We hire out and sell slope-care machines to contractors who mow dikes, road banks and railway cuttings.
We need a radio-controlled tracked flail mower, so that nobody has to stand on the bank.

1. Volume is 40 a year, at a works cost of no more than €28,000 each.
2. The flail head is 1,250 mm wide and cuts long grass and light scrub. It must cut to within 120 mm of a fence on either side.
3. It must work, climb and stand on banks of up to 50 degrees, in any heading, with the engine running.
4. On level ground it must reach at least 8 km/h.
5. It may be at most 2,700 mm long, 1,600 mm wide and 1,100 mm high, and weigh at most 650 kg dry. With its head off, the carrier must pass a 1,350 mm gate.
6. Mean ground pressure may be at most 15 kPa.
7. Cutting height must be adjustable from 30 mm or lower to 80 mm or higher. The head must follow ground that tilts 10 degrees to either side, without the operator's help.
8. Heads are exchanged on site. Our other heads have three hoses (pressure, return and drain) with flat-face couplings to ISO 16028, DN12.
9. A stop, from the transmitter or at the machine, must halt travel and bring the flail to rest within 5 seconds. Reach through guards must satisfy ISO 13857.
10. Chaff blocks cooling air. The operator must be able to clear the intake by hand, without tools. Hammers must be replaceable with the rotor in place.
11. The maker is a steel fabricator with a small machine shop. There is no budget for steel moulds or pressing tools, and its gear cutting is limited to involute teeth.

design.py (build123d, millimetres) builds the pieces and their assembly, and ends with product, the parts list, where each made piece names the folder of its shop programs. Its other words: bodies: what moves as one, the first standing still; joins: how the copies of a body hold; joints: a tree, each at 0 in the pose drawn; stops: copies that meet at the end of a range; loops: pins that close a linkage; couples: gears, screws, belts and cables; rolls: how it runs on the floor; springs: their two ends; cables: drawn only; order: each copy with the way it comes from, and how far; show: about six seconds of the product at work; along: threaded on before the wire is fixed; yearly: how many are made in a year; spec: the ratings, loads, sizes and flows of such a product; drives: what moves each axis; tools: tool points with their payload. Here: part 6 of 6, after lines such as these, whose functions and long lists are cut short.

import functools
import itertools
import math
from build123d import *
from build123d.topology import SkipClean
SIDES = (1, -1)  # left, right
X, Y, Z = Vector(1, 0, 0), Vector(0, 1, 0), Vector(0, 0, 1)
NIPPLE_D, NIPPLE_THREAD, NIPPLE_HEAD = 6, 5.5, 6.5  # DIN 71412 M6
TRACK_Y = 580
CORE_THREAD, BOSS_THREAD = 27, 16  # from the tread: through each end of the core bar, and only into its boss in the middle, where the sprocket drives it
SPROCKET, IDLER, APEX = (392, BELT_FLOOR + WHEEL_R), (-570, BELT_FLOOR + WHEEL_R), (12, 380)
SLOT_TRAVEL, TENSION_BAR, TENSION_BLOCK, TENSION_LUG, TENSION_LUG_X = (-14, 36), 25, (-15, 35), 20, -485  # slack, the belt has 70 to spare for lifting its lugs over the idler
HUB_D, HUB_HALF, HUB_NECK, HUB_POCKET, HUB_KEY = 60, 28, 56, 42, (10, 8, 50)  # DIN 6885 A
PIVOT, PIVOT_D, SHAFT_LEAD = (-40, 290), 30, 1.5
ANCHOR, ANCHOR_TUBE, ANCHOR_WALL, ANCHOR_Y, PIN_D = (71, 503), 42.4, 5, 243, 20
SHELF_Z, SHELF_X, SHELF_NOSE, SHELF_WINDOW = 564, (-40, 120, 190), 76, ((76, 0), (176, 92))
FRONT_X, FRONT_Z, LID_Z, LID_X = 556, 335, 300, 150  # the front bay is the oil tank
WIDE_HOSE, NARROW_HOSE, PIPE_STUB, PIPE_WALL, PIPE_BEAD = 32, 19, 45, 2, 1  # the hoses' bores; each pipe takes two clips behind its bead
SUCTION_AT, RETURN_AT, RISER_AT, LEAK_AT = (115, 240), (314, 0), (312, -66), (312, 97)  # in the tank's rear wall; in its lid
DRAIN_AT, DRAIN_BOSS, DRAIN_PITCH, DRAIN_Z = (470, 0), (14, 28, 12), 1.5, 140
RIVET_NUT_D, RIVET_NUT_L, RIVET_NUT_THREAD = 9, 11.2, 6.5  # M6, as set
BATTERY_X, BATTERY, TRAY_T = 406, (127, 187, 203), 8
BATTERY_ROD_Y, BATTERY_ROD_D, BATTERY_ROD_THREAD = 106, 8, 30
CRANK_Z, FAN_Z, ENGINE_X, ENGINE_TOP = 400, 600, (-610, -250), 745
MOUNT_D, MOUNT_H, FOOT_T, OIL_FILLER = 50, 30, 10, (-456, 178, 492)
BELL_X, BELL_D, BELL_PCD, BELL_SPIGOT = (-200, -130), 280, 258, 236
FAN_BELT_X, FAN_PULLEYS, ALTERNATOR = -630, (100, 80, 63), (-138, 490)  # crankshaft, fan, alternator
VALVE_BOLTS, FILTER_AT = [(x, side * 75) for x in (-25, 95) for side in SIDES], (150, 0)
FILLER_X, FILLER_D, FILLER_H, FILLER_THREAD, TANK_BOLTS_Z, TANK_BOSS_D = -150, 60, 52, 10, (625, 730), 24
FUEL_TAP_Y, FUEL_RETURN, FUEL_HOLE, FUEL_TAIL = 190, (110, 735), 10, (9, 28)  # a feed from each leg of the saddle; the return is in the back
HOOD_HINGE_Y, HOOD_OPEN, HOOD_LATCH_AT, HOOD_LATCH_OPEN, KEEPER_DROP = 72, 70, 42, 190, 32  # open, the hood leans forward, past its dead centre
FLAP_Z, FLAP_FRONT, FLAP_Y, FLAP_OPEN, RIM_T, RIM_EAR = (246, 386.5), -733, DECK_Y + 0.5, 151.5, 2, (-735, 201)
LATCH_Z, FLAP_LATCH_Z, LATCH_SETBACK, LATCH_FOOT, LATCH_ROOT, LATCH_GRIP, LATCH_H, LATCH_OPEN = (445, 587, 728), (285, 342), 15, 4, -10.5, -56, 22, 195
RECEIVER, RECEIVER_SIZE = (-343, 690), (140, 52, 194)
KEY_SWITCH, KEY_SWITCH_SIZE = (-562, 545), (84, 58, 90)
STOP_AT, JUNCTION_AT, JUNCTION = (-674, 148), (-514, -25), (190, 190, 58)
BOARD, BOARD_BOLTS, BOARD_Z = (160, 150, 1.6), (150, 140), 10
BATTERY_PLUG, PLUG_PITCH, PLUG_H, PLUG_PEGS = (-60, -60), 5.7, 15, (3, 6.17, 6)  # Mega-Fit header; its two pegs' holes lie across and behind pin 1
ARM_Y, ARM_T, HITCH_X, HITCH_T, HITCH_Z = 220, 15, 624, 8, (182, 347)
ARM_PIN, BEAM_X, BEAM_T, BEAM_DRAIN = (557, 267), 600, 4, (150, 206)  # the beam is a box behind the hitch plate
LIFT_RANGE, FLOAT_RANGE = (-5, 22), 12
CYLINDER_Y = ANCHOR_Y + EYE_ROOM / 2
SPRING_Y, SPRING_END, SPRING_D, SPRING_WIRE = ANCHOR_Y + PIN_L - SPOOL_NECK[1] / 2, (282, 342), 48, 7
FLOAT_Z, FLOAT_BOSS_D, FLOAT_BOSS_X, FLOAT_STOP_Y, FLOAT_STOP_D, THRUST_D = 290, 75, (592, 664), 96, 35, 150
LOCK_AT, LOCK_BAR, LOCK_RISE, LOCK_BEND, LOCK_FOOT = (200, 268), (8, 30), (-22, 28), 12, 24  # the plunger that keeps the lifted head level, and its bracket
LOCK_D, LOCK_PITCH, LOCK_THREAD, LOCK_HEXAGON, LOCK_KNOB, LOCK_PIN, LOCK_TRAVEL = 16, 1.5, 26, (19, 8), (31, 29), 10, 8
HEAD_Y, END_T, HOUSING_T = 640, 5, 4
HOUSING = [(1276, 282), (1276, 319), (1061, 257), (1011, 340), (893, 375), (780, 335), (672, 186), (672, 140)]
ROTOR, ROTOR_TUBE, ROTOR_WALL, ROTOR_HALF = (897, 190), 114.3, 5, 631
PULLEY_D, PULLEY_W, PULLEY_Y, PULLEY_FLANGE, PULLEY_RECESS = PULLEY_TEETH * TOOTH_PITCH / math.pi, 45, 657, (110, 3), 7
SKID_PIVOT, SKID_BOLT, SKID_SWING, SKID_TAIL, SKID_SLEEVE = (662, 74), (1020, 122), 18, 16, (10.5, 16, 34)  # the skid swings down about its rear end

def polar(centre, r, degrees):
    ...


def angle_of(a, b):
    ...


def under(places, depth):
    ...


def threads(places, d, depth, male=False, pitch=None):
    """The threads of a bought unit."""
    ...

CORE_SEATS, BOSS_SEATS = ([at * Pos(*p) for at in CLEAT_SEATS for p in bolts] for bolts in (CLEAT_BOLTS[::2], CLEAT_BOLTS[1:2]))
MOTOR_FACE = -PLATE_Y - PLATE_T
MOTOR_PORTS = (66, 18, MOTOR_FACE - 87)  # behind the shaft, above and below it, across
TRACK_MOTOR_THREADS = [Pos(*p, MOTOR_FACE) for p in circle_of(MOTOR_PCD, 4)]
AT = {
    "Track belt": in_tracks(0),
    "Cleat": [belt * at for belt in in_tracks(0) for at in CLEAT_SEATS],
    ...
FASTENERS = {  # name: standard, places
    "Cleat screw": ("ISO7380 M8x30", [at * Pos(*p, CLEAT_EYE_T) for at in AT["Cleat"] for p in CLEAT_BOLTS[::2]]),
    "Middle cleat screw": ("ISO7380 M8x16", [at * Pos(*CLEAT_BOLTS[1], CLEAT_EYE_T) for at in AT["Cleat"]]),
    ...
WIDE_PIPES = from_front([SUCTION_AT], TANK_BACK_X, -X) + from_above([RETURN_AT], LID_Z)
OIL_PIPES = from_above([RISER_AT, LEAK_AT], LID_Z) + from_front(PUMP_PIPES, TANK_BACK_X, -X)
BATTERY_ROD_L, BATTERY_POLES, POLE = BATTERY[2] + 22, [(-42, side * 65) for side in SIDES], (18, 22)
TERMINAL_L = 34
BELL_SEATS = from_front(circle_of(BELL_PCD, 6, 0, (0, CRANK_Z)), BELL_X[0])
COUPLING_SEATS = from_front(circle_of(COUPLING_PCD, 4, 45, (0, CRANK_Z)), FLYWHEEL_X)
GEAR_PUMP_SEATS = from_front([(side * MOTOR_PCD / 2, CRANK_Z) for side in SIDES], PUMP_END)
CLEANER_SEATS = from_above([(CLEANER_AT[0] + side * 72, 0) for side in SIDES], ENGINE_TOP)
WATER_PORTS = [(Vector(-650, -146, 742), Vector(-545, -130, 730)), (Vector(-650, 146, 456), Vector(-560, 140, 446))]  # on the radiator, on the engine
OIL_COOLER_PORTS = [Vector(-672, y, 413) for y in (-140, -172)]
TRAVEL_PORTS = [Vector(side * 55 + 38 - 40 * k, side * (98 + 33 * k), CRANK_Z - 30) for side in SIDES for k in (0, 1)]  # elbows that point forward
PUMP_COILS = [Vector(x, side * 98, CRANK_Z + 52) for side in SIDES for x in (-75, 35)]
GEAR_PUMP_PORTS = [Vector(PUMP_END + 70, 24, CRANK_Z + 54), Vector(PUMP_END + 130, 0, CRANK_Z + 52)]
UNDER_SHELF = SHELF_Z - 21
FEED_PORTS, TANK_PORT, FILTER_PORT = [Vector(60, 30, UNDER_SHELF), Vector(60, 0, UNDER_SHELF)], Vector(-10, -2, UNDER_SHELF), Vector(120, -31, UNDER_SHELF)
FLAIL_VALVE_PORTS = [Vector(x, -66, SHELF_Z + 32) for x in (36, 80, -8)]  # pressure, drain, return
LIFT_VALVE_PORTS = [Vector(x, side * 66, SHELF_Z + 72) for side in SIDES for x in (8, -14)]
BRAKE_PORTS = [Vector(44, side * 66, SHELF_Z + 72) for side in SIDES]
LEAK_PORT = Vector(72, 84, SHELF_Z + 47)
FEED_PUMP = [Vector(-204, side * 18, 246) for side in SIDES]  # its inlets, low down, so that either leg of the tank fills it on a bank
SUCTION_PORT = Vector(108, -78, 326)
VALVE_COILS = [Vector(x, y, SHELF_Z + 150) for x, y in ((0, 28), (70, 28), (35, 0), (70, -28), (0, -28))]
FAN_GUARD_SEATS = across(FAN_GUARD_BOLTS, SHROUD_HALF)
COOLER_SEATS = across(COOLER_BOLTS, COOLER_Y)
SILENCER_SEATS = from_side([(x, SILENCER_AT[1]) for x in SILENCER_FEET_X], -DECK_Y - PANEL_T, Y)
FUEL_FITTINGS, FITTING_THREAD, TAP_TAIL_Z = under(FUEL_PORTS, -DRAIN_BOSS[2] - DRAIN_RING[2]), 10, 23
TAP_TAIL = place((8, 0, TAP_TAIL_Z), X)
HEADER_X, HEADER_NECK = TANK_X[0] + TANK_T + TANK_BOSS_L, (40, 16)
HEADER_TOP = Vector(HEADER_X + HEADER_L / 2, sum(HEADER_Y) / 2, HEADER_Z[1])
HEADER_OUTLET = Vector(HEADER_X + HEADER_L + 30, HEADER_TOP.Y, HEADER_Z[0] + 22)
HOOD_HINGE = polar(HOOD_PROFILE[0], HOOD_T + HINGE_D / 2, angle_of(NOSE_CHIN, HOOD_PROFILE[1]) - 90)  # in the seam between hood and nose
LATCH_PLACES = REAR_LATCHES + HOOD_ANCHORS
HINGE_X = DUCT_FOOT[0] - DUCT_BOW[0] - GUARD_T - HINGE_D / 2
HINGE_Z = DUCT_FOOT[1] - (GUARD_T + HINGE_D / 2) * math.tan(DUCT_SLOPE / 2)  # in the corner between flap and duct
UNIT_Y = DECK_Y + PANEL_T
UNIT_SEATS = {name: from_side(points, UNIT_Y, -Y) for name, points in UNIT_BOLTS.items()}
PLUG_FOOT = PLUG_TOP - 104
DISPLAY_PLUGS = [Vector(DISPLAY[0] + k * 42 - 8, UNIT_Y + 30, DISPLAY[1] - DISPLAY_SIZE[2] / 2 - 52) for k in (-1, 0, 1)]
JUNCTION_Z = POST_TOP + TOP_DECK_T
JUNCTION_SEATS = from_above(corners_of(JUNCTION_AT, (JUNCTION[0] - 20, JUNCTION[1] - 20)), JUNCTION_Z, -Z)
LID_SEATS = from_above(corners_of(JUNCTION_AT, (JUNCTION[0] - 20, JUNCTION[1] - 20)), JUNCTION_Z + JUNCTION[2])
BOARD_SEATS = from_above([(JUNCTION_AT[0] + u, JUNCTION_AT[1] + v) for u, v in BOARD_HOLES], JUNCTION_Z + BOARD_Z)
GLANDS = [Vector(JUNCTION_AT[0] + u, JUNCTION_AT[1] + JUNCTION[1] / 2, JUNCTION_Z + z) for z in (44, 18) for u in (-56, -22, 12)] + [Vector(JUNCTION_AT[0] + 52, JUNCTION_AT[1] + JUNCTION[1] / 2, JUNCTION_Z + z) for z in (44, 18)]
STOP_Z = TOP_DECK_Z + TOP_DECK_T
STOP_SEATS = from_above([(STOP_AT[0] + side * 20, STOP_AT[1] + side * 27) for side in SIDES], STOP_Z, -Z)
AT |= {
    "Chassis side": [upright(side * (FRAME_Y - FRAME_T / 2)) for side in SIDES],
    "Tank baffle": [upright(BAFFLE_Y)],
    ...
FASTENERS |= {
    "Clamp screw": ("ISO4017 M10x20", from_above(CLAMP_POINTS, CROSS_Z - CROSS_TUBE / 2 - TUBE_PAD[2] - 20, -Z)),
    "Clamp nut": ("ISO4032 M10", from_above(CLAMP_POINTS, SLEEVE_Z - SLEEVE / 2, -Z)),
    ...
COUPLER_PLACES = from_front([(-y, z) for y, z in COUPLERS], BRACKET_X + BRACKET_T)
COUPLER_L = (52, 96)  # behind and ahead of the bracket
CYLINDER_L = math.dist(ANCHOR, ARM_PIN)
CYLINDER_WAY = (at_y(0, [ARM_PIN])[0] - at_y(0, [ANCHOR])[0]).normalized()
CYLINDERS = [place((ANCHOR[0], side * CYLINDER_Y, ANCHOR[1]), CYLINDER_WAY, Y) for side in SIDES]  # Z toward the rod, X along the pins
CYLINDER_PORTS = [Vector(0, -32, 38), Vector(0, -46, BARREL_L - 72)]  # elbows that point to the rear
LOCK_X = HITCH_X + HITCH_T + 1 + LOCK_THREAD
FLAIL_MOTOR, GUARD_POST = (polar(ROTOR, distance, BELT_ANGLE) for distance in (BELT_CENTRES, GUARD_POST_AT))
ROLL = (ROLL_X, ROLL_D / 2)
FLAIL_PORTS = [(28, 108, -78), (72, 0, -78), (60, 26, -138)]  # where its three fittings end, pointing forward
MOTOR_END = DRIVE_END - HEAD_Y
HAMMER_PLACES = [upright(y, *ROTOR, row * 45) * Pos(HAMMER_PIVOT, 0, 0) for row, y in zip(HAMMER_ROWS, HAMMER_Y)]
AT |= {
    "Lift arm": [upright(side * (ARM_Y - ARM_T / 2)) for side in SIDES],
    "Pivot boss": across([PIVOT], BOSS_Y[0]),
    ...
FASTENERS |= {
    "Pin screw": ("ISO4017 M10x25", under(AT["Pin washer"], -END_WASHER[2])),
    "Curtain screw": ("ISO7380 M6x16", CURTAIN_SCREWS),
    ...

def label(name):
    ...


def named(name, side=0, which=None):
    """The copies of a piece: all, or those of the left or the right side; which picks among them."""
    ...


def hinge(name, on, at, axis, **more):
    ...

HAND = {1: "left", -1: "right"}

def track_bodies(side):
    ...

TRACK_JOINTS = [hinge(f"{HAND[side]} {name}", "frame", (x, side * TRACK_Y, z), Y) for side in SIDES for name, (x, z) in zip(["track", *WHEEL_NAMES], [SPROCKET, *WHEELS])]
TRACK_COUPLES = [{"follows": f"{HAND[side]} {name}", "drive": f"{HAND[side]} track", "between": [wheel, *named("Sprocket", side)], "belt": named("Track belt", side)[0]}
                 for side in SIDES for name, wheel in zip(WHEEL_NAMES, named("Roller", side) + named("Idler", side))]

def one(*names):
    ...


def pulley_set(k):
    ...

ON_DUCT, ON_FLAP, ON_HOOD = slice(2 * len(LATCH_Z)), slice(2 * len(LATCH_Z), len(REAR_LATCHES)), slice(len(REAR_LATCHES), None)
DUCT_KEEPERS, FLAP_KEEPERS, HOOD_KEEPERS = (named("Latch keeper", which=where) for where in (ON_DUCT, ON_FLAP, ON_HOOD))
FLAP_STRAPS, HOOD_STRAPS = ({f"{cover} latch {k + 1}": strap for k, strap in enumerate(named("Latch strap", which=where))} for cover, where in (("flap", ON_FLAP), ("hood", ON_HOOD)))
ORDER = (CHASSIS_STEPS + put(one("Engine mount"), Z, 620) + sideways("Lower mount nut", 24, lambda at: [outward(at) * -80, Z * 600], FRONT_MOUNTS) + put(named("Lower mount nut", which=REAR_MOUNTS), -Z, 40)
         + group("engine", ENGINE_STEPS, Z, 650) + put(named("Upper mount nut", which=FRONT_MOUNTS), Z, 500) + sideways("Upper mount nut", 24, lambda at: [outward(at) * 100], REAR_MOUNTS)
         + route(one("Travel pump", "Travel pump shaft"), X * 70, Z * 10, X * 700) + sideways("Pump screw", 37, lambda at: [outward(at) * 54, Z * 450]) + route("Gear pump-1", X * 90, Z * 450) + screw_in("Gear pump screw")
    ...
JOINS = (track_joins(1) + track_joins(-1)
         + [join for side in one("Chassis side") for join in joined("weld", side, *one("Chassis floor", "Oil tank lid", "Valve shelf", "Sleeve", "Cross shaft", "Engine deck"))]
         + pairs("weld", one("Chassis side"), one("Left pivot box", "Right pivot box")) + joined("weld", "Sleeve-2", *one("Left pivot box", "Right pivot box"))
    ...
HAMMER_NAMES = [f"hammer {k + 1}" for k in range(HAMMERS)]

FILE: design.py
BODIES = {
    "frame": [], **track_bodies(1), **track_bodies(-1),
    "engine": one("Crankshaft", "Flange coupling", "Coupling screw", "Travel pump shaft"),
    "fan": ["Fan-1"],
    "alternator": ["Alternator shaft-1"],
    "flap": ["Flap-1", "Hinge barrel-1", *FLAP_KEEPERS],
    "hood": one("Hood top", "Hood bar", "Hood top mesh", "Hood left side", "Hood right side", "Hood left mesh", "Hood right mesh", "Hood stay") + one("Hinge barrel")[1:] + HOOD_KEEPERS,
    **{name: [strap] for name, strap in (FLAP_STRAPS | HOOD_STRAPS).items()},
    "lift": one("Lift arm", "Pivot boss", "Pivot bush", "Pivot nipple", "Hitch beam", "Hitch plate", "Float boss", "Float bush", "Arm pin", "Left hose bracket", "Right hose bracket", "Quick coupling", "Bulkhead nut", "Thrust ring")
    + named("Spool", which=[2, 3]) + named("Pin washer", which=[4, 5]) + named("Pin screw", which=[4, 5]),
    **{f"{HAND[side]} {body}": named(piece, side) for side in SIDES for body, piece in (("cylinder", "Cylinder barrel"), ("rod", "Cylinder rod"))},
    "float": one("Housing", "Left end plate", "Right end plate", "Rib", "Hitch cheek", "Head plate", "Float pin", "Stop pin", "Float collar", "Spring pin", "Rear gusset", "Front gusset", "Tower flange", "Guard post", "Guard peg",
                 "Float nipple", "Lock bracket", "Lock body", "Lock screw", "Lock nut", "Front curtain", "Rear curtain", "Curtain strip", "Curtain bar", "Curtain screw", "Bearing case", "Rotor bearing outer ring", "Bore circlip", "Rotor seal", "Drive seal",
                 "Bearing screw", "Grease nipple", "Roll bracket", "Roll stub", "Roll screw", "Roll bearing inner ring", "Bracket screw", "Skid screw", "Skid washer", "Skid nut", "Skid pivot screw", "Skid pivot nut",
                 "Flail motor", "Flail motor screw", "Motor clamp", "Jack lug", "Belt jack screw", "Belt jack nut", "Drive belt", "Slot cover", "Guard face", "Guard front rim", "Guard rear rim", "Guard plug", "Guard screw"),
    "float lock": ["Lock plunger-1"],
    **{f"{HAND[side]} skid": [copy for name in ("Skid plate", "Skid", "Skid sleeve") for copy in named(name, side)] for side in SIDES},
    "ground roll": one("Ground roll", "Roll plug", "Roll bearing outer ring"),
    "rotor": one("Rotor tube", "Idle stub", "Drive stub", "Stub disc", "Balance weight", "Rotor bearing inner ring", "Shaft circlip", "Hammer lug", "Hammer bush", "Hammer bolt", "Hammer nut") + pulley_set(0),
    "flail motor": ["Flail motor shaft-1"] + pulley_set(1),
    **{name: [hammer] for name, hammer in zip(HAMMER_NAMES, one("Hammer"))},
}


def cylinder_stroke(lift):
    """How far the rod stands out beyond its place as drawn."""
    pin = polar(PIVOT, math.dist(PIVOT, ARM_PIN), lift + angle_of(PIVOT, ARM_PIN))
    return math.dist(ANCHOR, pin) - CYLINDER_L


JOINTS = TRACK_JOINTS + [
    hinge("engine", "frame", (0, 0, CRANK_Z), X),
    hinge("fan", "frame", (FAN_BELT_X, 0, FAN_Z), X),
    hinge("alternator", "frame", (FAN_BELT_X, *ALTERNATOR), X),
    hinge("flap", "frame", (HINGE_X, 0, HINGE_Z), Y, range=[0, FLAP_OPEN], after=dict.fromkeys(FLAP_STRAPS, LATCH_OPEN), holds_by=[FLAP_STRAPS["flap latch 1"], FLAP_KEEPERS[0]]),
    hinge("hood", "frame", (HOOD_HINGE[0], 0, HOOD_HINGE[1]), Y, range=[0, HOOD_OPEN], after=dict.fromkeys(HOOD_STRAPS, HOOD_LATCH_OPEN), holds_by=[HOOD_STRAPS["hood latch 1"], HOOD_KEEPERS[0]]),
    *(hinge(name, "frame", (at * Pos(LATCH_ROOT, 0, LATCH_H)).position, at.y_axis.direction, range=[0, swing], holds_by=[strap, keeper])
      for straps, keepers, where, swing in ((FLAP_STRAPS, FLAP_KEEPERS, ON_FLAP, LATCH_OPEN), (HOOD_STRAPS, HOOD_KEEPERS, ON_HOOD, HOOD_LATCH_OPEN))
      for (name, strap), keeper, at in zip(straps.items(), keepers, LATCH_PLACES[where])),
    hinge("lift", "frame", (PIVOT[0], 0, PIVOT[1]), -Y, range=list(LIFT_RANGE)),
    *(hinge(f"{HAND[side]} cylinder", "frame", at.position, -Y) for side, at in zip(SIDES, CYLINDERS)),
    *(hinge(f"{HAND[side]} rod", f"{HAND[side]} cylinder", at.position, CYLINDER_WAY, range=[cylinder_stroke(LIFT_RANGE[1]) - 1, cylinder_stroke(LIFT_RANGE[0]) + 1]) | {"type": "slide"}
      for side, at in zip(SIDES, CYLINDERS)),
    hinge("float", "lift", (HITCH_X, 0, FLOAT_Z), X, range=[-FLOAT_RANGE, FLOAT_RANGE], after={"lift": 14, "float lock": LOCK_TRAVEL}, holds_by=["Lock plunger-1", "Hitch plate-1"]),  # unlocked, the ground sets it
    hinge("float lock", "float", (LOCK_X, *LOCK_AT), X, range=[0, LOCK_TRAVEL], holds_by=one("Lock body", "Lock plunger")) | {"type": "slide"},
    *(hinge(f"{HAND[side]} skid", "float", at.position, Y, range=[0, SKID_SWING], after={"lift": 14}, holds_by=[plate, wall])
      for side, at, plate, wall in zip(SIDES, AT["Skid sleeve"], one("Skid plate"), one("Left end plate", "Right end plate"))),
    hinge("ground roll", "float", (ROLL[0], 0, ROLL[1]), Y),
    hinge("rotor", "float", (ROTOR[0], 0, ROTOR[1]), -Y),
    hinge("flail motor", "float", (FLAIL_MOTOR[0], -PULLEY_Y, FLAIL_MOTOR[1]), -Y),
    *(hinge(name, "rotor", at.position, Y, slack=True) for name, at in zip(HAMMER_NAMES, HAMMER_PLACES)),
]

BLACK, BLUE, ORANGE, ZINC = "#1c1e22 paint", "#1560c4 paint", "#f08019 paint", "zinc steel"
S235, S355, DC01, C45 = "mild steel S235", "structural steel S355", "steel DC01", "steel C45"
MADE = [  # material, finish, pieces
    (S355, BLACK, ["Inner plate", "Outer plate", "Cross tube", "Tube pad", "Tube flange", "Sleeve"]),
    (S235, BLACK, ["Guide rail", "Handle", "Tension lug", "Tension block", "Apex stay", "Engine deck", "Front post", "Middle post", "Rear post", "Post sleeve", "Left rail", "Right rail", "Top deck", "Battery clamp",
                   "Duct rim", "Screen hoop", "Skid plate", "Curtain strip", "Tank boss", "Fuel port"]),
    (S235, "#3a302c paint", ["Skid", "Skid sleeve", "Ground roll", "Roll plug", "Roll bracket"]),
    ("wear steel 450 HB", "#3a302c paint", ["Sprocket"]),
    (S355, "#3a302c paint", ["Sprocket hub", "Idler", "Idler hub", "Rotor tube", "Idle stub", "Drive stub", "Stub disc", "Hammer lug", "Balance weight"]),
    (DC01, BLACK, ["Tank front", "Tank back", "Tank left side", "Tank right side", "Tank top", "Tank tunnel", "Duct", "Flap", "Fan guard", "Cooler baffle", "Screen back", "Screen front", "Screen lid", "Control panel", "Mesh guard",
                   "Right panel", "Heat shield", "Guard face", "Guard front rim", "Guard rear rim"]),
    (S235, "#122a5c paint", ["Chassis side", "Chassis floor", "Oil tank lid", "Suction pipe", "Return pipe", "Oil pipe", "Drain boss", "Valve shelf", "Battery tray"]),
    (S235, "steel", ["Tank baffle"]),
    (S235, BLUE, ["Left pivot box", "Right pivot box", "Left hose bracket", "Right hose bracket", "Housing", "Curtain bar", "Tower flange", "Rear gusset", "Front gusset", "Guard post", "Guard peg", "Jack lug"]),
    (S235, "light grey paint", ["Lock bracket"]),
    (S235, ORANGE, ["Hood stay", "Hood peg", "Nose lug"]),
    (S355, BLUE, ["Cross shaft", "Anchor pin", "Lift arm", "Pivot boss", "Hitch beam", "Hitch plate", "Float boss", "Arm pin", "Head plate", "Float pin", "Stop pin", "Left end plate", "Right end plate", "Rib", "Hitch cheek"]),
    (DC01, ORANGE, ["Hood top", "Hood bar", "Hood left side", "Hood right side", "Nose"]),
    (DC01, "#54403a paint", ["Hood top mesh", "Hood left mesh", "Hood right mesh", "Nose side mesh", "Nose front mesh"]),
    (DC01, "#68676b paint", ["Silencer shield"]),
    ("stainless steel 304", "stainless steel", ["Belt screen", "Cooler strip", "Cooler guard"]),
    (S235, ZINC, ["Hub washer", "Pin washer", "Pulley washer", "Axle spacer", "Spool", "Float collar", "Battery rod", "Motor clamp", "Slot cover"]),
    (C45, ZINC, ["Axle", "Pivot shaft", "Roll stub", "Bearing case"]),
    ("alloy steel 42CrMo4", ZINC, ["Cleat"]),
    ("alloy steel 42CrMo4", "blackened steel", ["Hammer", "Hammer bush"]),
    ("aluminium 6061-T6", BLACK, ["Hub cap"]),
    ("aluminium 6061-T6", "aluminium", ["Bell housing"]),
    ("PA6", "#26241f plastic", ["Roller", "Thrust ring"]),
    ("rubber EPDM", "#3d6b45 rubber", ["Front curtain", "Rear curtain"]),
    ("FR4", "green", ["Valve board"]),
]
FOLDERS = {"Pin washer": "end_washer", "Pulley washer": "end_washer", "Return pipe": "suction_pipe", "Fuel port": "drain_boss"}
PLANNED = {"Tension lug": threads([Pos(0, 0, TENSION_LUG / 2)], 12, TENSION_LUG), "Battery rod": threads([Pos(0, 0, z) for z in (BATTERY_ROD_THREAD, BATTERY_ROD_L)], BATTERY_ROD_D, BATTERY_ROD_THREAD, True),
           "Battery tray": threads([Pos(0, side * BATTERY_ROD_Y, TRAY_T) for side in SIDES], BATTERY_ROD_D, TRAY_T),
           **{name: threads([Pos(0, 0, DRAIN_BOSS[2])], DRAIN_BOSS[0], DRAIN_BOSS[2], pitch=DRAIN_PITCH) for name in ("Drain boss", "Fuel port")}}


def bought(name, material, finish, grams, **more):
    return {"bought": name, "material": material, "finish": finish, "grams": grams, **more}


def seats(places, d, depth, pitch=None):
    return {"threads": threads(places, d, depth, pitch=pitch)}


def stud(d, length, pitch=None, at=Location()):
    return {"threads": threads([at], d, length, True, pitch)}


ENGINE = "three-cylinder turbo diesel engine, liquid-cooled, 0.95 l, 25.4 kW at 3600 rpm, lubricated for gradients of 120 %, with 12 V starter, starter and glow relays, 40 A alternator and its fuse, feed pump, fuel filter, throttle and fuel solenoids and senders"
TRACK_MOTOR = "hydraulic orbital motor 200 cm3, 560 N m at 200 bar, with spring-applied brake 450 N m, shaft 32"
TRAVEL_PUMP = "tandem axial piston pump 2 x 14 cm3, SAE B, with charge pump and 12 V proportional solenoids"
HYDRAULIC_MOTOR = "hydraulic gear motor 19 cm3, 70 N m at 250 bar, 3000 rpm, with outrigger bearing, anti-cavitation valve and brake valve 50 bar"
CYLINDER = "hydraulic cylinder 32/20 x 115, eye ends for 20 mm pins, 120 bar"
DRAW_LATCH = "rubber draw latch with T handle and anchor, 60 N"
RECEIVER_UNIT, DISPLAY_UNIT = "radio receiver 12 V, 433 MHz, 300 m, with CAN, two stop relays, aerial, 24-pole plug and its paired hand transmitter", "mobile safety controller 12 V with CAN, display and four keys"
HEADER, PLUNGER = "hydraulic expansion tank 1.6 l with sight glass and screwed breather cap", "index plunger M16x1.5, pin 10, travel 8, with rest position"
STOP_UNIT, ENCLOSURE = "mushroom stop button in its box, 40 mm head, latching, 2 NC, IP66", "die-cast junction box 190 x 190 x 62, IP66, with cable glands and vent"
BOUGHT = {
    "Track belt": bought("rubber track belt 230 x 72 x 38 with steel cords and tapped core bars", "rubber", "#3b3731 rubber", 23000, flexible=True,
                         threads=threads(CORE_SEATS, 8, CORE_THREAD) + threads(BOSS_SEATS, 8, BOSS_THREAD)),
    "Track motor": bought(TRACK_MOTOR, "cast iron", BLACK, 9500, **seats(TRACK_MOTOR_THREADS, 12, 24)),
    "Track motor shaft": bought(TRACK_MOTOR, "steel", "bright steel", 1200, **seats([Pos(0, 0, HUB_HALF - 1)], 10, 25)),
    "Sprocket key": bought("parallel key DIN6885 A 10 x 8 x 50", C45, "bright steel", 30),
    "Pulley key": bought("parallel key DIN6885 A 8 x 7 x 32", C45, "bright steel", 13),
    **{f"{name} bearing {ring} ring": bought("deep groove ball bearing 6205-2RS, 25 x 52 x 15", "bearing steel 100Cr6", "bright steel", grams) for name in ("Wheel", "Roll") for ring, grams in (("inner", 42), ("outer", 88))},
    **{f"Rotor bearing {ring} ring": bought("self-aligning ball bearing 2207, open, 35 x 72 x 23", "bearing steel 100Cr6", "bright steel", grams) for ring, grams in (("inner", 135), ("outer", 265))},
    "Shaft circlip": bought("shaft circlip DIN 471 35 x 1.5, groove 33 x 1.6", "spring steel", "blackened steel", 4, flexible=True),
    "Bore circlip": bought("bore circlip DIN 472 72 x 2.5, groove 75 x 2.65", "spring steel", "blackened steel", 20, flexible=True),
    "Rotor seal": bought("rotary shaft seal 45 x 72 x 8, type AS, nbr", "rubber NBR", "black rubber", 40),
    "Drive seal": bought("rotary shaft seal 35 x 52 x 7, type AS, nbr", "rubber NBR", "black rubber", 18),
    "Grease bolt": bought("hollow hexagon bolt M10 x 25, 8.8, with funnel grease nipple DIN 3405 and locking patch", "steel", ZINC, 24, **stud(10, 25)),
    "Pivot nipple": bought("grease nipple M6, DIN 71412 A, straight", "zinc steel", ZINC, 3.1, **stud(NIPPLE_D, NIPPLE_THREAD)),
    "Float nipple": bought("grease nipple M6, DIN 71412 C, 90 degrees", "zinc steel", ZINC, 8.3, **stud(NIPPLE_D, NIPPLE_THREAD)),
    "Lock body": bought(PLUNGER, "zinc steel", ZINC, 38, **stud(LOCK_D, LOCK_THREAD, LOCK_PITCH)),
    "Lock plunger": bought(PLUNGER, "steel pin, blackened, with a PA6 knob", "black", 38),
    "Skid washer": {"bought": "ISO7089 M10"},
    **{f"Hub bearing {ring} ring": bought("deep groove ball bearing 6010-2RS, 50 x 80 x 16", "bearing steel 100Cr6", "bright steel", grams) for ring, grams in (("inner", 85), ("outer", 175))},
    "Tolerance ring": bought("tolerance ring 52 x 54 x 14", "stainless spring steel 301", "stainless steel", 7),
    "Pivot bush": bought("flanged wrapped bronze bush 30 x 34 x 26, flange 42, with grease pockets", "phosphor bronze", "bronze", 50),
    "Float bush": bought("flanged wrapped bronze bush 50 x 55 x 30, flange 65, with grease pockets", "phosphor bronze", "bronze", 120),
    "Rivet nut": bought("knurled steel rivet nut M6 with a reduced head, as set in a 3 mm wall", "zinc steel", ZINC, 3.4, **seats([Pos(0, 0, RIVET_NUT_THREAD - RIVET_NUT_L)], 6, RIVET_NUT_THREAD)),
    "Drain plug": bought("screw plug DIN908 M14x1.5, steel, hexagon socket 6", S235, ZINC, 18, **stud(DRAIN_BOSS[0], 12, DRAIN_PITCH)),
    **{f"{name} ring": bought("flat sealing ring DIN 7603 14 x 18 x 1.5, copper, for M14", "copper", "copper", 1.3) for name in ("Drain", "Fuel")},
    "Fuel tap": bought("angled fuel ball tap M14x1.5 with a barbed tail for 8 mm hose", "brass", "brass", 80, **stud(DRAIN_BOSS[0], FITTING_THREAD, DRAIN_PITCH)),
    "Fuel nipple": bought("barbed hose nipple M14x1.5 for 8 mm hose", "brass", "brass", 28, **stud(DRAIN_BOSS[0], FITTING_THREAD, DRAIN_PITCH)),
    "Filler neck": bought("weld-on steel filler neck M60x2, 52 long", S235, BLACK, 220, **stud(FILLER_D, FILLER_THREAD, 2, Pos(0, 0, FILLER_H))),
    "Fuel cap": bought("vented screw cap M60x2 with gasket and roll-over valve", "PA6-GF30", "light grey plastic", 60, **seats([Location()], FILLER_D, FILLER_THREAD, 2)),
    "Header tank": bought(HEADER, "aluminium", "aluminium", 750, **stud(HEADER_NECK[0], FILLER_THREAD, 2, Pos(HEADER_TOP + Z * HEADER_NECK[1]))),
    "Oil cap": bought(HEADER, "PA6-GF30", "black plastic", 30, **seats([Location()], HEADER_NECK[0], FILLER_THREAD, 2)),
    **{f"{name} gauze": bought(f"woven stainless wire mesh, 1 mm aperture, 0.3 wire, black, cut to {size}", "stainless steel 304", BLACK, grams, flexible=True)
       for name, size, grams in (("Back", "950 x 180", 150), ("Front", "450 x 180", 70), ("Lid", "440 x 290", 95))},
    "Battery": bought("sealed AGM lead-acid starter battery 12 V 35 Ah, size B19", "PP", "black plastic", 10500),
    "Plus terminal": bought("battery terminal clamp with 200 A fuse and insulating cover", "brass and PVC", "red plastic", 140),
    "Minus terminal": bought("battery terminal clamp", "brass", "brass", 70),

    "Engine": bought(ENGINE, "cast iron", "#2a2b2e paint", 63500, threads=threads(BELL_SEATS, 8, 20) + threads(CLEANER_SEATS, 8, 18)),
    "Crankshaft": bought(ENGINE, "steel", "dark grey steel", 14000, **seats(COUPLING_SEATS, 8, 18)),
    "Alternator shaft": bought(ENGINE, "steel", "dark grey steel", 480),
    "Fan": bought("engine fan 300 mm on its spindle and pulley", "PA6-GF30", "black plastic", 900),
    "Fan belt": bought("V-belt XPA 800", "rubber", "black rubber", 88, flexible=True),
    "Drive belt": bought("toothed belt 8M-896-36, 8 mm pitch, 36 mm wide, polyurethane with carbon cords", "polyurethane rubber", "black rubber", 152, flexible=True),
    "Pulley": bought("toothed pulley 8M-40S-36, 8 mm pitch, 40 teeth, two flanges, finish-bored 30 H7 with keyway 8", C45, "blackened steel", 2200),
    "Engine mount": bought("rubber buffer mount 50 x 30 M10, two studs", "rubber NR and steel", "black rubber", 150, threads=threads([Pos(0, 0, 0)], 10, 20, True) + threads([Pos(0, 0, MOUNT_H + 25)], 10, 25, True)),
    "Flange coupling": bought("flywheel flange coupling 196, SAE B spline", "PA6-GF30 and steel", "grey plastic", 1100),
    "Travel pump": bought(TRAVEL_PUMP, "cast iron", "#33363a paint", 16000, **seats(GEAR_PUMP_SEATS, 10, 20)),
    "Travel pump shaft": bought(TRAVEL_PUMP, "steel", "bright steel", 620),
    "Gear pump": bought("double gear pump 16 + 3 cm3, SAE A, 250 bar", "aluminium", "aluminium", 4600),
    "Valve block": bought("hydraulic valve block for flail (relief 250 bar), lift (relief 120 bar), float and brake release, with a separate leak port and five 12 V 20 W solenoids", "aluminium", "aluminium", 5300),
    "Oil filter": bought("spin-on hydraulic oil filter, 10 micron", "steel", "white paint", 1300),
    "Cooler": bought("combined radiator and oil cooler with shroud", "aluminium", "#55585c paint", 8500, threads=threads(COOLER_SEATS, 8, 22) + threads(FAN_GUARD_SEATS, 6, 13)),
    "Air cleaner": bought("air cleaner with rain cap, bracket and hose", "PP", "#3c3f44 plastic", 1400),
    "Silencer": bought("exhaust silencer with flexible inlet and tail pipe", "steel", "#57565a paint", 3600, **seats(SILENCER_SEATS, 8, 16)),
    "Grommet": bought("open grommet 20 for 2 mm sheet", "rubber EPDM", "black rubber", 2),
    "Guard plug": bought("push-in plug for an 11 mm hole in 2 mm sheet", "rubber EPDM", "black rubber", 0.8),
    "Window trim": bought("edge trim for 2 mm sheet, 440 long", "rubber EPDM", "black rubber", 11),
    "Slot trim": bought("edge trim for 2 mm sheet, 250 long", "rubber EPDM", "black rubber", 6),
    **{f"Hinge {part}": bought("weld-on hinge with three knuckles, 10 across, 140 long", "steel", BLACK, grams) for part, grams in (("pin", 52), ("barrel", 33))},
    "Latch anchor": bought(DRAW_LATCH, "steel", BLACK, 22),
    "Latch strap": bought(DRAW_LATCH, "rubber EPDM", "#2c2d30 rubber", 10),
    "Latch keeper": bought("weld-on keeper for a draw latch", "steel", BLACK, 19),
    "Receiver": bought(RECEIVER_UNIT, "PA6-GF30", "#3a3f47 plastic", 1500, **seats(UNIT_SEATS["Receiver"], 6, 12)),
    "Receiver plug": bought(RECEIVER_UNIT, "aluminium", "light grey paint", 350),
    "Display": bought(DISPLAY_UNIT, "aluminium", "#a9abae paint", 1100, **seats(UNIT_SEATS["Display"], 6, 12)),
    "Display glass": bought(DISPLAY_UNIT, "PC", "#46605c plastic", 10),
    "Key switch": bought("key start switch 12 V 30 A in its box", "aluminium", "#8d8c88 paint", 350, **seats(UNIT_SEATS["Key switch"], 6, 12)),
    "Junction box": bought(ENCLOSURE, "aluminium", "#a4a7aa paint", 850, threads=threads(JUNCTION_SEATS, 6, 14) + threads(LID_SEATS, 4, 14) + threads(BOARD_SEATS, 3, 8)),
    "Junction lid": bought(ENCLOSURE, "aluminium", "#a4a7aa paint", 380),
    "Stop base": bought(STOP_UNIT, "PC", "black plastic", 70, **seats(STOP_SEATS, 4, 13)),
    "Stop cover": bought(STOP_UNIT, "PC", "#f2c21b plastic", 70),
    "Stop button": bought(STOP_UNIT, "PC", "#d8232a plastic", 20),
    "Quick coupling": bought("flat-face hydraulic quick coupling ISO 16028 DN12 with bulkhead union", "steel", ZINC, 620, threads=[{"male": True, "d": 22, "pitch": 1.5, "from": [0, 0, 0], "to": [0, 0, -30]}]),
    "Bulkhead nut": bought("bulkhead lock nut M22 x 1.5", "steel", ZINC, 25, threads=[{"male": False, "d": 22, "pitch": 1.5, "from": [0, 0, 0], "to": [0, 0, 8]}]),
    "Cylinder barrel": bought(CYLINDER, "steel", BLUE, 1900),
    "Cylinder rod": bought(CYLINDER, "steel, hard chromed", "chrome", 1200),
    "Relief spring": bought("tension spring 7 x 48, 21 coils, free length 220, 17 N/mm, with two loops and its link chain 7 x 36", "spring steel", ZINC, 1500),
    "Spring pin": bought("spring pin ISO 8752 8 x 70", "spring steel", "blackened steel", 17),
    "Grease nipple": bought("grease nipple M8 with dust cap", "steel", "blackened steel", 14, **stud(8, END_T)),
    "Flail motor": bought(HYDRAULIC_MOTOR, "cast iron", "#4a4643 paint", 5200),
    "Flail motor shaft": bought(HYDRAULIC_MOTOR, "steel", "bright steel", 650, **seats([Pos(0, 0, MOTOR_END)], 10, 24)),
}
PIECES = {name: {"folder": FOLDERS.get(name, name.lower().replace(" ", "_")), "material": material, "finish": finish, **({"threads": PLANNED[name]} if name in PLANNED else {})}
          for material, finish, names in MADE for name in names}


def lead(d, finish, *corners):
    """A hose or cable that takes each corner in as wide an arc as fits; a body's name stands before the corners that it carries."""
    body, bodies, points = "frame", [], []
    for corner in corners:
        if isinstance(corner, str):
            body = corner
        else:
            bodies.append(body)
            points.append(Vector(corner))
    legs = [b - a for a, b in zip(points, points[1:])]
    turns = [0, *(math.tan(math.radians(u.get_angle(v)) / 2) + 0.001 for u, v in zip(legs, legs[1:])), 0]
    stations = [(bodies[0], points[0], legs[0])]
    for k in range(1, len(legs)):
        r, u, v = min(legs[n].length / (turns[n] + turns[n + 1]) for n in (k - 1, k)), legs[k - 1].normalized(), legs[k].normalized()
        middle = [(bodies[k], points[k] + (v - u).normalized() * r * (math.hypot(1, turns[k]) - 1), u + v)] if turns[k] > 0.5 else []
        stations += [(bodies[k], points[k] - u * r * turns[k], u), *middle, (bodies[k], points[k] + v * r * turns[k], v)]
    stations.append((bodies[-1], points[-1], legs[-1]))
    stations = stations[:1] + [a for a, b in zip(stations[1:], stations[2:]) if min((a[1] - b[1]).length, (a[1] - points[0]).length) > d] + stations[-1:]
    return {"d": d, "finish": finish, "through": [[body, [round(v, 1) for v in p], [round(v, 3) for v in way.normalized()]] for body, p, way in stations]}


def on_side(side, *points):
    return [Vector(x, side * y, z) for x, y, z in points]


def ahead(at, point, way, length):
    """A point on a placed piece, and a second one this far along a way of that piece."""
    return [(at * Pos(point + way * k * length)).position for k in (0, 1)]


HOSE, SLEEVED, TRAVEL_SLEEVE, WIRE = "black rubber", "#6c6d70 fabric", "#37393c fabric", "black plastic"
TRAVEL_WAYS = [[(287, 96, 368), (249, 95, 556), (116, 205, 624), (22, 380, 650), (30, 424, 240), (170, 424, 235)],
               [(209, 127, 367), (206, 131, 568), (41, 223, 556), (-78, 390, 581), (-70, 424, 118), (170, 424, 118)]]
FLAIL_WAYS = [[(37, -257, 596), (194, -298, 548)], [(80, -194, 596), (208, -259, 544)], [(-8, -315, 596), (237, -371, 522), (334, -260, 445)]]
HEAD_LOOPS = [[(800, -294, 516), "float", (1110, -250, 430), (1115, -562, 428)], [(820, -246, 520), (1010, -190, 480), "float", (1170, -270, 425), (1110, -440, 465), (940, -502, 454)],
              [(790, -250, 442), (975, -300, 430), "float", (986, -535, 520), (862, -562, 536)]]
CYLINDER_WAYS = [[(19, 240, 524), (8, 152, 636)], [(-31, 258, 508), (-15, 187, 636)]]
BRAKE_WAY, BRAKE_Y = [(44, 150, 636), (70, 240, 668), (30, 420, 680), (62, 444, 290), (250, 444, 262)], TRACK_Y + MOTOR_FACE - 78
SUCTION_END, RETURN_END, RISER_END, LEAK_END, *PUMP_PIPE_ENDS = (at.position for at in under(WIDE_PIPES + OIL_PIPES, -PIPE_STUB))
FUEL_ENDS = [at.position for at in under([at * TAP_TAIL for at in AT["Fuel tap"]] + AT["Fuel nipple"], -FUEL_TAIL[1])]
WIDE_OUTSIDE, NARROW_OUTSIDE, FUEL_OUTSIDE = WIDE_HOSE + 10, NARROW_HOSE + 9, 14
# Hoses are listed with the cables, each by its outside or its sleeve's, and without its crimped ends or clips
# The three hoses between the tank's rear wall and the pumps are corrugated oil suction hose with a wire helix, rated for a bend radius of twice the bore
HOSES = [
    *(lead(30, TRAVEL_SLEEVE, TRAVEL_PORTS[2 * n + k], *on_side(side, *TRAVEL_WAYS[k]), *ahead(AT["Track motor"][n], Vector(-MOTOR_PORTS[0], -side * (1 - 2 * k) * MOTOR_PORTS[1], MOTOR_PORTS[2]), -X, 50)[::-1])
      for n, side in enumerate(SIDES) for k in (0, 1)),
    *(lead(d, finish, port, *way, "lift", *ahead(at, Z * -COUPLER_L[0], -Z, 90)[::-1]) for d, finish, port, way, at in zip((30, 18, 24), (SLEEVED, SLEEVED, HOSE), FLAIL_VALVE_PORTS, FLAIL_WAYS, COUPLER_PLACES)),
    *(lead(d, SLEEVED, "lift", (at * Pos(0, 0, COUPLER_L[1])).position, *way, (AT["Flail motor"][0] * Pos(FLAIL_PORTS[k])).position) for d, at, way, k in zip((36, 22, 36), COUPLER_PLACES, HEAD_LOOPS, (1, 2, 0))),
    *(lead(11, HOSE, f"{HAND[side]} cylinder", *ahead(CYLINDERS[n], port, -Z, port.Z - 20 + 50 * (1 - k)), "frame", *on_side(side, *CYLINDER_WAYS[k]), LIFT_VALVE_PORTS[2 * n + k])
      for n, side in enumerate(SIDES) for k, port in enumerate(CYLINDER_PORTS)),
    *(lead(8, HOSE, port, *on_side(side, *BRAKE_WAY), *((SPROCKET[0], side * BRAKE_Y, SPROCKET[1] + up) for up in (100, 50))) for side, port in zip(SIDES, BRAKE_PORTS)),
    lead(8, HOSE, (20, 24, CRANK_Z + 56), (20, 24, SHELF_Z)),  # charge pressure, for the brakes
    lead(WIDE_OUTSIDE, HOSE, SUCTION_END, (2, *SUCTION_AT), (2, SUCTION_PORT.Y, SUCTION_PORT.Z), SUCTION_PORT),  # a loop, which follows the engine on its mounts
    *(lead(NARROW_OUTSIDE, HOSE, end, (-88, end.Y, end.Z), *on_side(side, (-88, 30, 320), (-88, 30, CRANK_Z - 58))) for side, end in zip(SIDES, PUMP_PIPE_ENDS)),
    lead(NARROW_OUTSIDE, HOSE, HEADER_OUTLET, HEADER_OUTLET + X * 170, (RISER_END.X - 20, HEADER_OUTLET.Y, 490), RISER_END + Z * 70, RISER_END),
    lead(24, HOSE, GEAR_PUMP_PORTS[0], (200, 30, UNDER_SHELF), FEED_PORTS[0]),
    lead(12, HOSE, GEAR_PUMP_PORTS[1], (260, 0, UNDER_SHELF), FEED_PORTS[1]),
    lead(24, HOSE, TANK_PORT, (-90, -2, UNDER_SHELF), (-170, -102, 525), (-330, -118, 525), (-440, -140, 413), OIL_COOLER_PORTS[0]),
    lead(24, HOSE, FILTER_PORT, (-30, -31, UNDER_SHELF), (-120, -126, 505), (-300, -135, 500), (-410, -172, 413), OIL_COOLER_PORTS[1]),
    lead(WIDE_OUTSIDE, HOSE, (FILTER_AT[0] + 38, 0, SHELF_Z + 30), (*RETURN_AT, SHELF_Z + 30), RETURN_END),
    lead(NARROW_OUTSIDE, HOSE, LEAK_PORT, LEAK_PORT + X * 248, LEAK_END + Z * 102, LEAK_END),  # leak oil, straight to the tank
    *(lead(28, HOSE, a, a + X * 22, b - X * 22, b) for a, b in WATER_PORTS),
    *(lead(FUEL_OUTSIDE, HOSE, end, (end.X, side * 100, end.Z), inlet + X * 70, inlet) for side, end, inlet in zip(SIDES, FUEL_ENDS, FEED_PUMP)),
    lead(FUEL_OUTSIDE, HOSE, FUEL_ENDS[2], (-385, *FUEL_RETURN), (-424, 80, 716)),  # return, from the injectors
]
OUT = [gland + Y * 27 for gland in GLANDS]
POLES = [Vector(BATTERY_X + x - TERMINAL_L, y, LID_Z + BATTERY[2] + 10) for x, y in BATTERY_POLES]
STARTER_POST = Vector(-290, 128, 529)
BOARD_POLES = [Vector(JUNCTION_AT) + Vector(BATTERY_PLUG) + Vector(0, -k * PLUG_PITCH, JUNCTION_Z + BOARD_Z + BOARD[2] + PLUG_H) for k in (0, 1)]
# The one rail is 12 V: a 35 Ah battery with a 200 A fuse on its pole and a 40 A alternator, joined at the starter's post (25 mm2 leads; earth at the bell housing).
# From the engine's fuse at that post 4 mm2 go to the valve board's 23 A plug in the junction box: a 15 A fuse for the solenoids, and a 3 A fuse and the key switch for the receiver (0.3 A) and the controller (0.5 A).
# The stop has two channels. Each runs from an output of the controller through one contact of the stop button and one stop relay of the receiver to a relay on the board; one switches plus and the other minus.
# The two relays lie in series: when either drops, all solenoids and the fuel are off, the pumps centre, the brakes close and the flail's motor brakes.
# The controller reads both channels and the voltage behind each relay, tries each relay alone at every start, and keeps the other one off if it finds a welded contact or a short.
# It takes the operator's commands from the receiver by CAN, and the start signal from the key switch; the board carries both from plug to plug.
# It drives nine MOSFET stages on the board: four pump solenoids (tracks, 1.5 A each) and five valve solenoids (lift, lower, float, flail, brake release, 1.7 A each).
# The relays feed the fuel solenoid too, by way of the controller's plugs. The engine's loom carries it, the throttle, the starter and glow relays and the senders.
# A sheathed cable ends in its gland, and its cores go on to their plug on the board
WIRES = [
    lead(10, "red plastic", POLES[0], (280, 65, 513), (200, 70, UNDER_SHELF), (-100, 82, UNDER_SHELF), (-217, 88, 547), (-283, 128, 577), STARTER_POST),
    lead(10, WIRE, POLES[1], (280, -65, 513), (200, -64, UNDER_SHELF), (20, -70, 542), (-30, -70, 500), (-120, -64.5, 512), (BELL_X[0] + 20, -64.5, 512)),
    lead(5, "red plastic", STARTER_POST - X * 50, (-340, 128, 570), (-400, 178, 620), (-460, 170, 740), OUT[6] + Vector(2.5, 63, 0), OUT[6] + X * 2.5, (OUT[6].X + 2.5, 0, OUT[6].Z), BOARD_POLES[0] + Z * 17, BOARD_POLES[0]),
    lead(5, WIRE, (-466, 88, 684), (-466, 168, 690), (-466, 168, 740), OUT[6] + Vector(-2.5, 63, 0), OUT[6] - X * 2.5, (OUT[6].X - 2.5, 10, OUT[6].Z),
         BOARD_POLES[1] + Z * 26, BOARD_POLES[1]),  # the board's earth, at the cylinder head
    lead(7, "red plastic", (-480, -160, 510), (-445, -160, 510), (-400, -186, 495), (-235, -156, 505), (-220, -122, 545), (-237, 100, 570), (-320, 120, 575), STARTER_POST - X * 30),  # the alternator's, low, away from the exhaust
    lead(6, WIRE, (STOP_AT[0], STOP_AT[1] - 56, STOP_Z + 13), (STOP_AT[0], 58, STOP_Z + 13), (STOP_AT[0], 58, OUT[0].Z), (-660, 130, OUT[0].Z), (OUT[0].X, 130, OUT[0].Z), OUT[0]),
    lead(6, WIRE, DISPLAY_PLUGS[0], (DISPLAY_PLUGS[0].X, DISPLAY_PLUGS[0].Y, 603), (-612, 185, 603), (OUT[3].X, 135, 740), (OUT[3].X, 130, OUT[3].Z), OUT[3]),
    lead(6, WIRE, DISPLAY_PLUGS[1], (DISPLAY_PLUGS[1].X, DISPLAY_PLUGS[1].Y, 603), (DISPLAY_PLUGS[1].X, 190, 603), (OUT[1].X, 165, 740), (OUT[1].X, 160, OUT[1].Z), OUT[1]),
    lead(6, WIRE, DISPLAY_PLUGS[2], (DISPLAY_PLUGS[2].X, DISPLAY_PLUGS[2].Y, 603), (DISPLAY_PLUGS[2].X, 200, 603), (DISPLAY_PLUGS[2].X, 195, 550), (DISPLAY_PLUGS[2].X, 160, 550)),  # engine
    lead(7, WIRE, (KEY_SWITCH[0] + KEY_SWITCH_SIZE[0] / 2, 262, 530), (-482, 262, 530), (-482, 190, 535), (-490, 185, 700), (OUT[4].X, 135, 755), (OUT[4].X, 130, OUT[4].Z), OUT[4]),
    lead(10, WIRE, (RECEIVER[0], UNIT_Y + 26, PLUG_FOOT), (RECEIVER[0], UNIT_Y + 26, 425), (-425, 262, 425), (-425, 258, 510), (-425, 180, 530), (-480, 182, 740), (OUT[2].X, 165, OUT[2].Z), OUT[2]),
    lead(8, WIRE, OUT[5], (OUT[5].X, 140, OUT[5].Z), (OUT[5].X, 150, 720), (-330, 172, 690), (-300, 159, 565), (-216, 128, 531), (-60, 124, 528), (-52, 115, 585), (-20, 105, 691), (0, 90, 700), VALVE_COILS[0] + Vector(0, 18, -14)),
    lead(7, WIRE, OUT[7], (OUT[7].X, 135, OUT[7].Z), (-460, 140, 720), (-330, 150, 700), (-310, 145, 570), (-215, 140, 515), (-75, 135, 510), (-75, 135, CRANK_Z + 52), PUMP_COILS[0]),
    *(lead(6, WIRE, a, a + Z * 30, b + Z * 30, b) for a, b in zip([coil + Z * 18 - Y * coil.Y / 10 for coil in PUMP_COILS[::2]], [coil + Z * 18 - Y * coil.Y / 10 for coil in PUMP_COILS[1::2]])),
    lead(6, WIRE, PUMP_COILS[0] + Vector(0, -24, 18), (-75, 74, 505), (-75, -74, 505), PUMP_COILS[2] + Vector(0, 24, 18)),
    *(lead(6, WIRE, *(p + (b - a).normalized() * 7 * way + Z * up for p, way, up in ((a, 1, 0), (a, 1, 24), (b, -1, 24), (b, -1, 0)))) for a, b in zip(VALVE_COILS, VALVE_COILS[1:])),
]
CABLES = HOSES + WIRES

product = {
    "name": "Radio-controlled tracked flail mower robot",
    "yearly": 40,
    "pieces": PIECES | BOUGHT | {label(name): {"bought": standard} for name, (standard, _) in FASTENERS.items()},
    "bodies": BODIES,
    "joins": JOINS,
    "joints": JOINTS,
    "stops": [*({"joint": "float", "at": side * FLOAT_RANGE, "between": [pin, "Hitch plate-1"]} for side, pin in zip(SIDES, one("Stop pin"))),
              *({"joint": "float lock", "at": at, "between": one("Lock plunger", "Lock body")} for at in (0, LOCK_TRAVEL)),
              *({"joint": f"{HAND[side]} skid", "at": at, "between": named("Skid plate", side) + named("Skid screw", side)} for side in SIDES for at in (0, SKID_SWING)),
              {"joint": "hood", "at": 0, "between": ["Hood left side-1", "Nose-1"]}, {"joint": "hood", "at": HOOD_OPEN, "between": ["Hood stay-1", "Hood peg-1"]},
              {"joint": "flap", "at": 0, "between": ["Flap-1", named("Latch anchor", which=ON_FLAP)[0]]}, {"joint": "flap", "at": FLAP_OPEN, "between": ["Flap-1", "Duct-1"]}],
    "loops": [{"between": [f"{HAND[side]} rod", "lift"], "at": [ARM_PIN[0], side * CYLINDER_Y, ARM_PIN[1]], "axis": [0, 1, 0]} for side in SIDES],
    "couples": TRACK_COUPLES + [{"follows": "flail motor", "drive": "rotor", "between": ["Pulley-2", "Pulley-1"], "belt": "Drive belt-1"},
                                {"follows": "fan", "drive": "engine", "between": ["Fan-1", "Crankshaft-1"], "belt": "Fan belt-1"},
                                {"follows": "alternator", "drive": "engine", "between": ["Alternator shaft-1", "Crankshaft-1"], "belt": "Fan belt-1"}],
    # Spring and chain are one piece; the chain goes slack once the head is lifted 11 degrees
    "springs": [{"copy": copy, "from": ["frame", [ANCHOR[0], side * SPRING_Y, ANCHOR[1]]], "to": ["lift", [ARM_PIN[0], side * SPRING_Y, ARM_PIN[1]]]} for side, copy in zip(SIDES, one("Relief spring"))],
    "rolls": {"along": [1, 0, 0], "wheels": [[f"{HAND[side]} track", *named("Sprocket", side)] for side in SIDES]},  # each sprocket rolls on its belt, and the belt on the floor
    "drives": [*({"joint": f"{HAND[side]} track", "by": named("Track motor", side) + named("Track motor shaft", side), "rated": 400, "peak": 560, "speed": 1380, "brake": True} for side in SIDES),
               {"joint": "lift", "by": ["Cylinder barrel-1", "Cylinder rod-1"], "rated": 2300, "peak": 2800, "speed": 10, "brake": True},  # both cylinders together; their load-holding valve is the brake
               {"joint": "rotor", "by": one("Flail motor", "Flail motor shaft"), "rated": 55, "peak": 70, "speed": 16800, "brake": True},  # the motor's brake valve gives 15 N m
               {"joint": "engine", "by": one("Engine", "Crankshaft"), "rated": 67, "peak": 75, "speed": 21600}],
    "tools": [{"on": "Housing-1", "at": [HOUSING[4][0], 0, HOUSING[4][1]], "payload_kg": 0}],
    "cables": CABLES,
    "order": ORDER,
    "show": [{"move": {"lift": 20, "engine": 360}, "seconds": 1.2}, {"move": {"float lock": LOCK_TRAVEL}, "seconds": 0.3}, {"move": {"float": 10, "rotor": 360, "engine": 720}, "seconds": 0.7}, {"move": {"float": 0, "lift": 0, "rotor": 1080, "engine": 1080}, "seconds": 1.3},
             {"move": {"roll": 900, "rotor": 3240, "engine": 2520}, "seconds": 3, "steady": True}],
    "spec": {"size": [2450, 1420, 1000], "grams": 564000, "volts": 12, "use": "outdoor vehicle"},
}
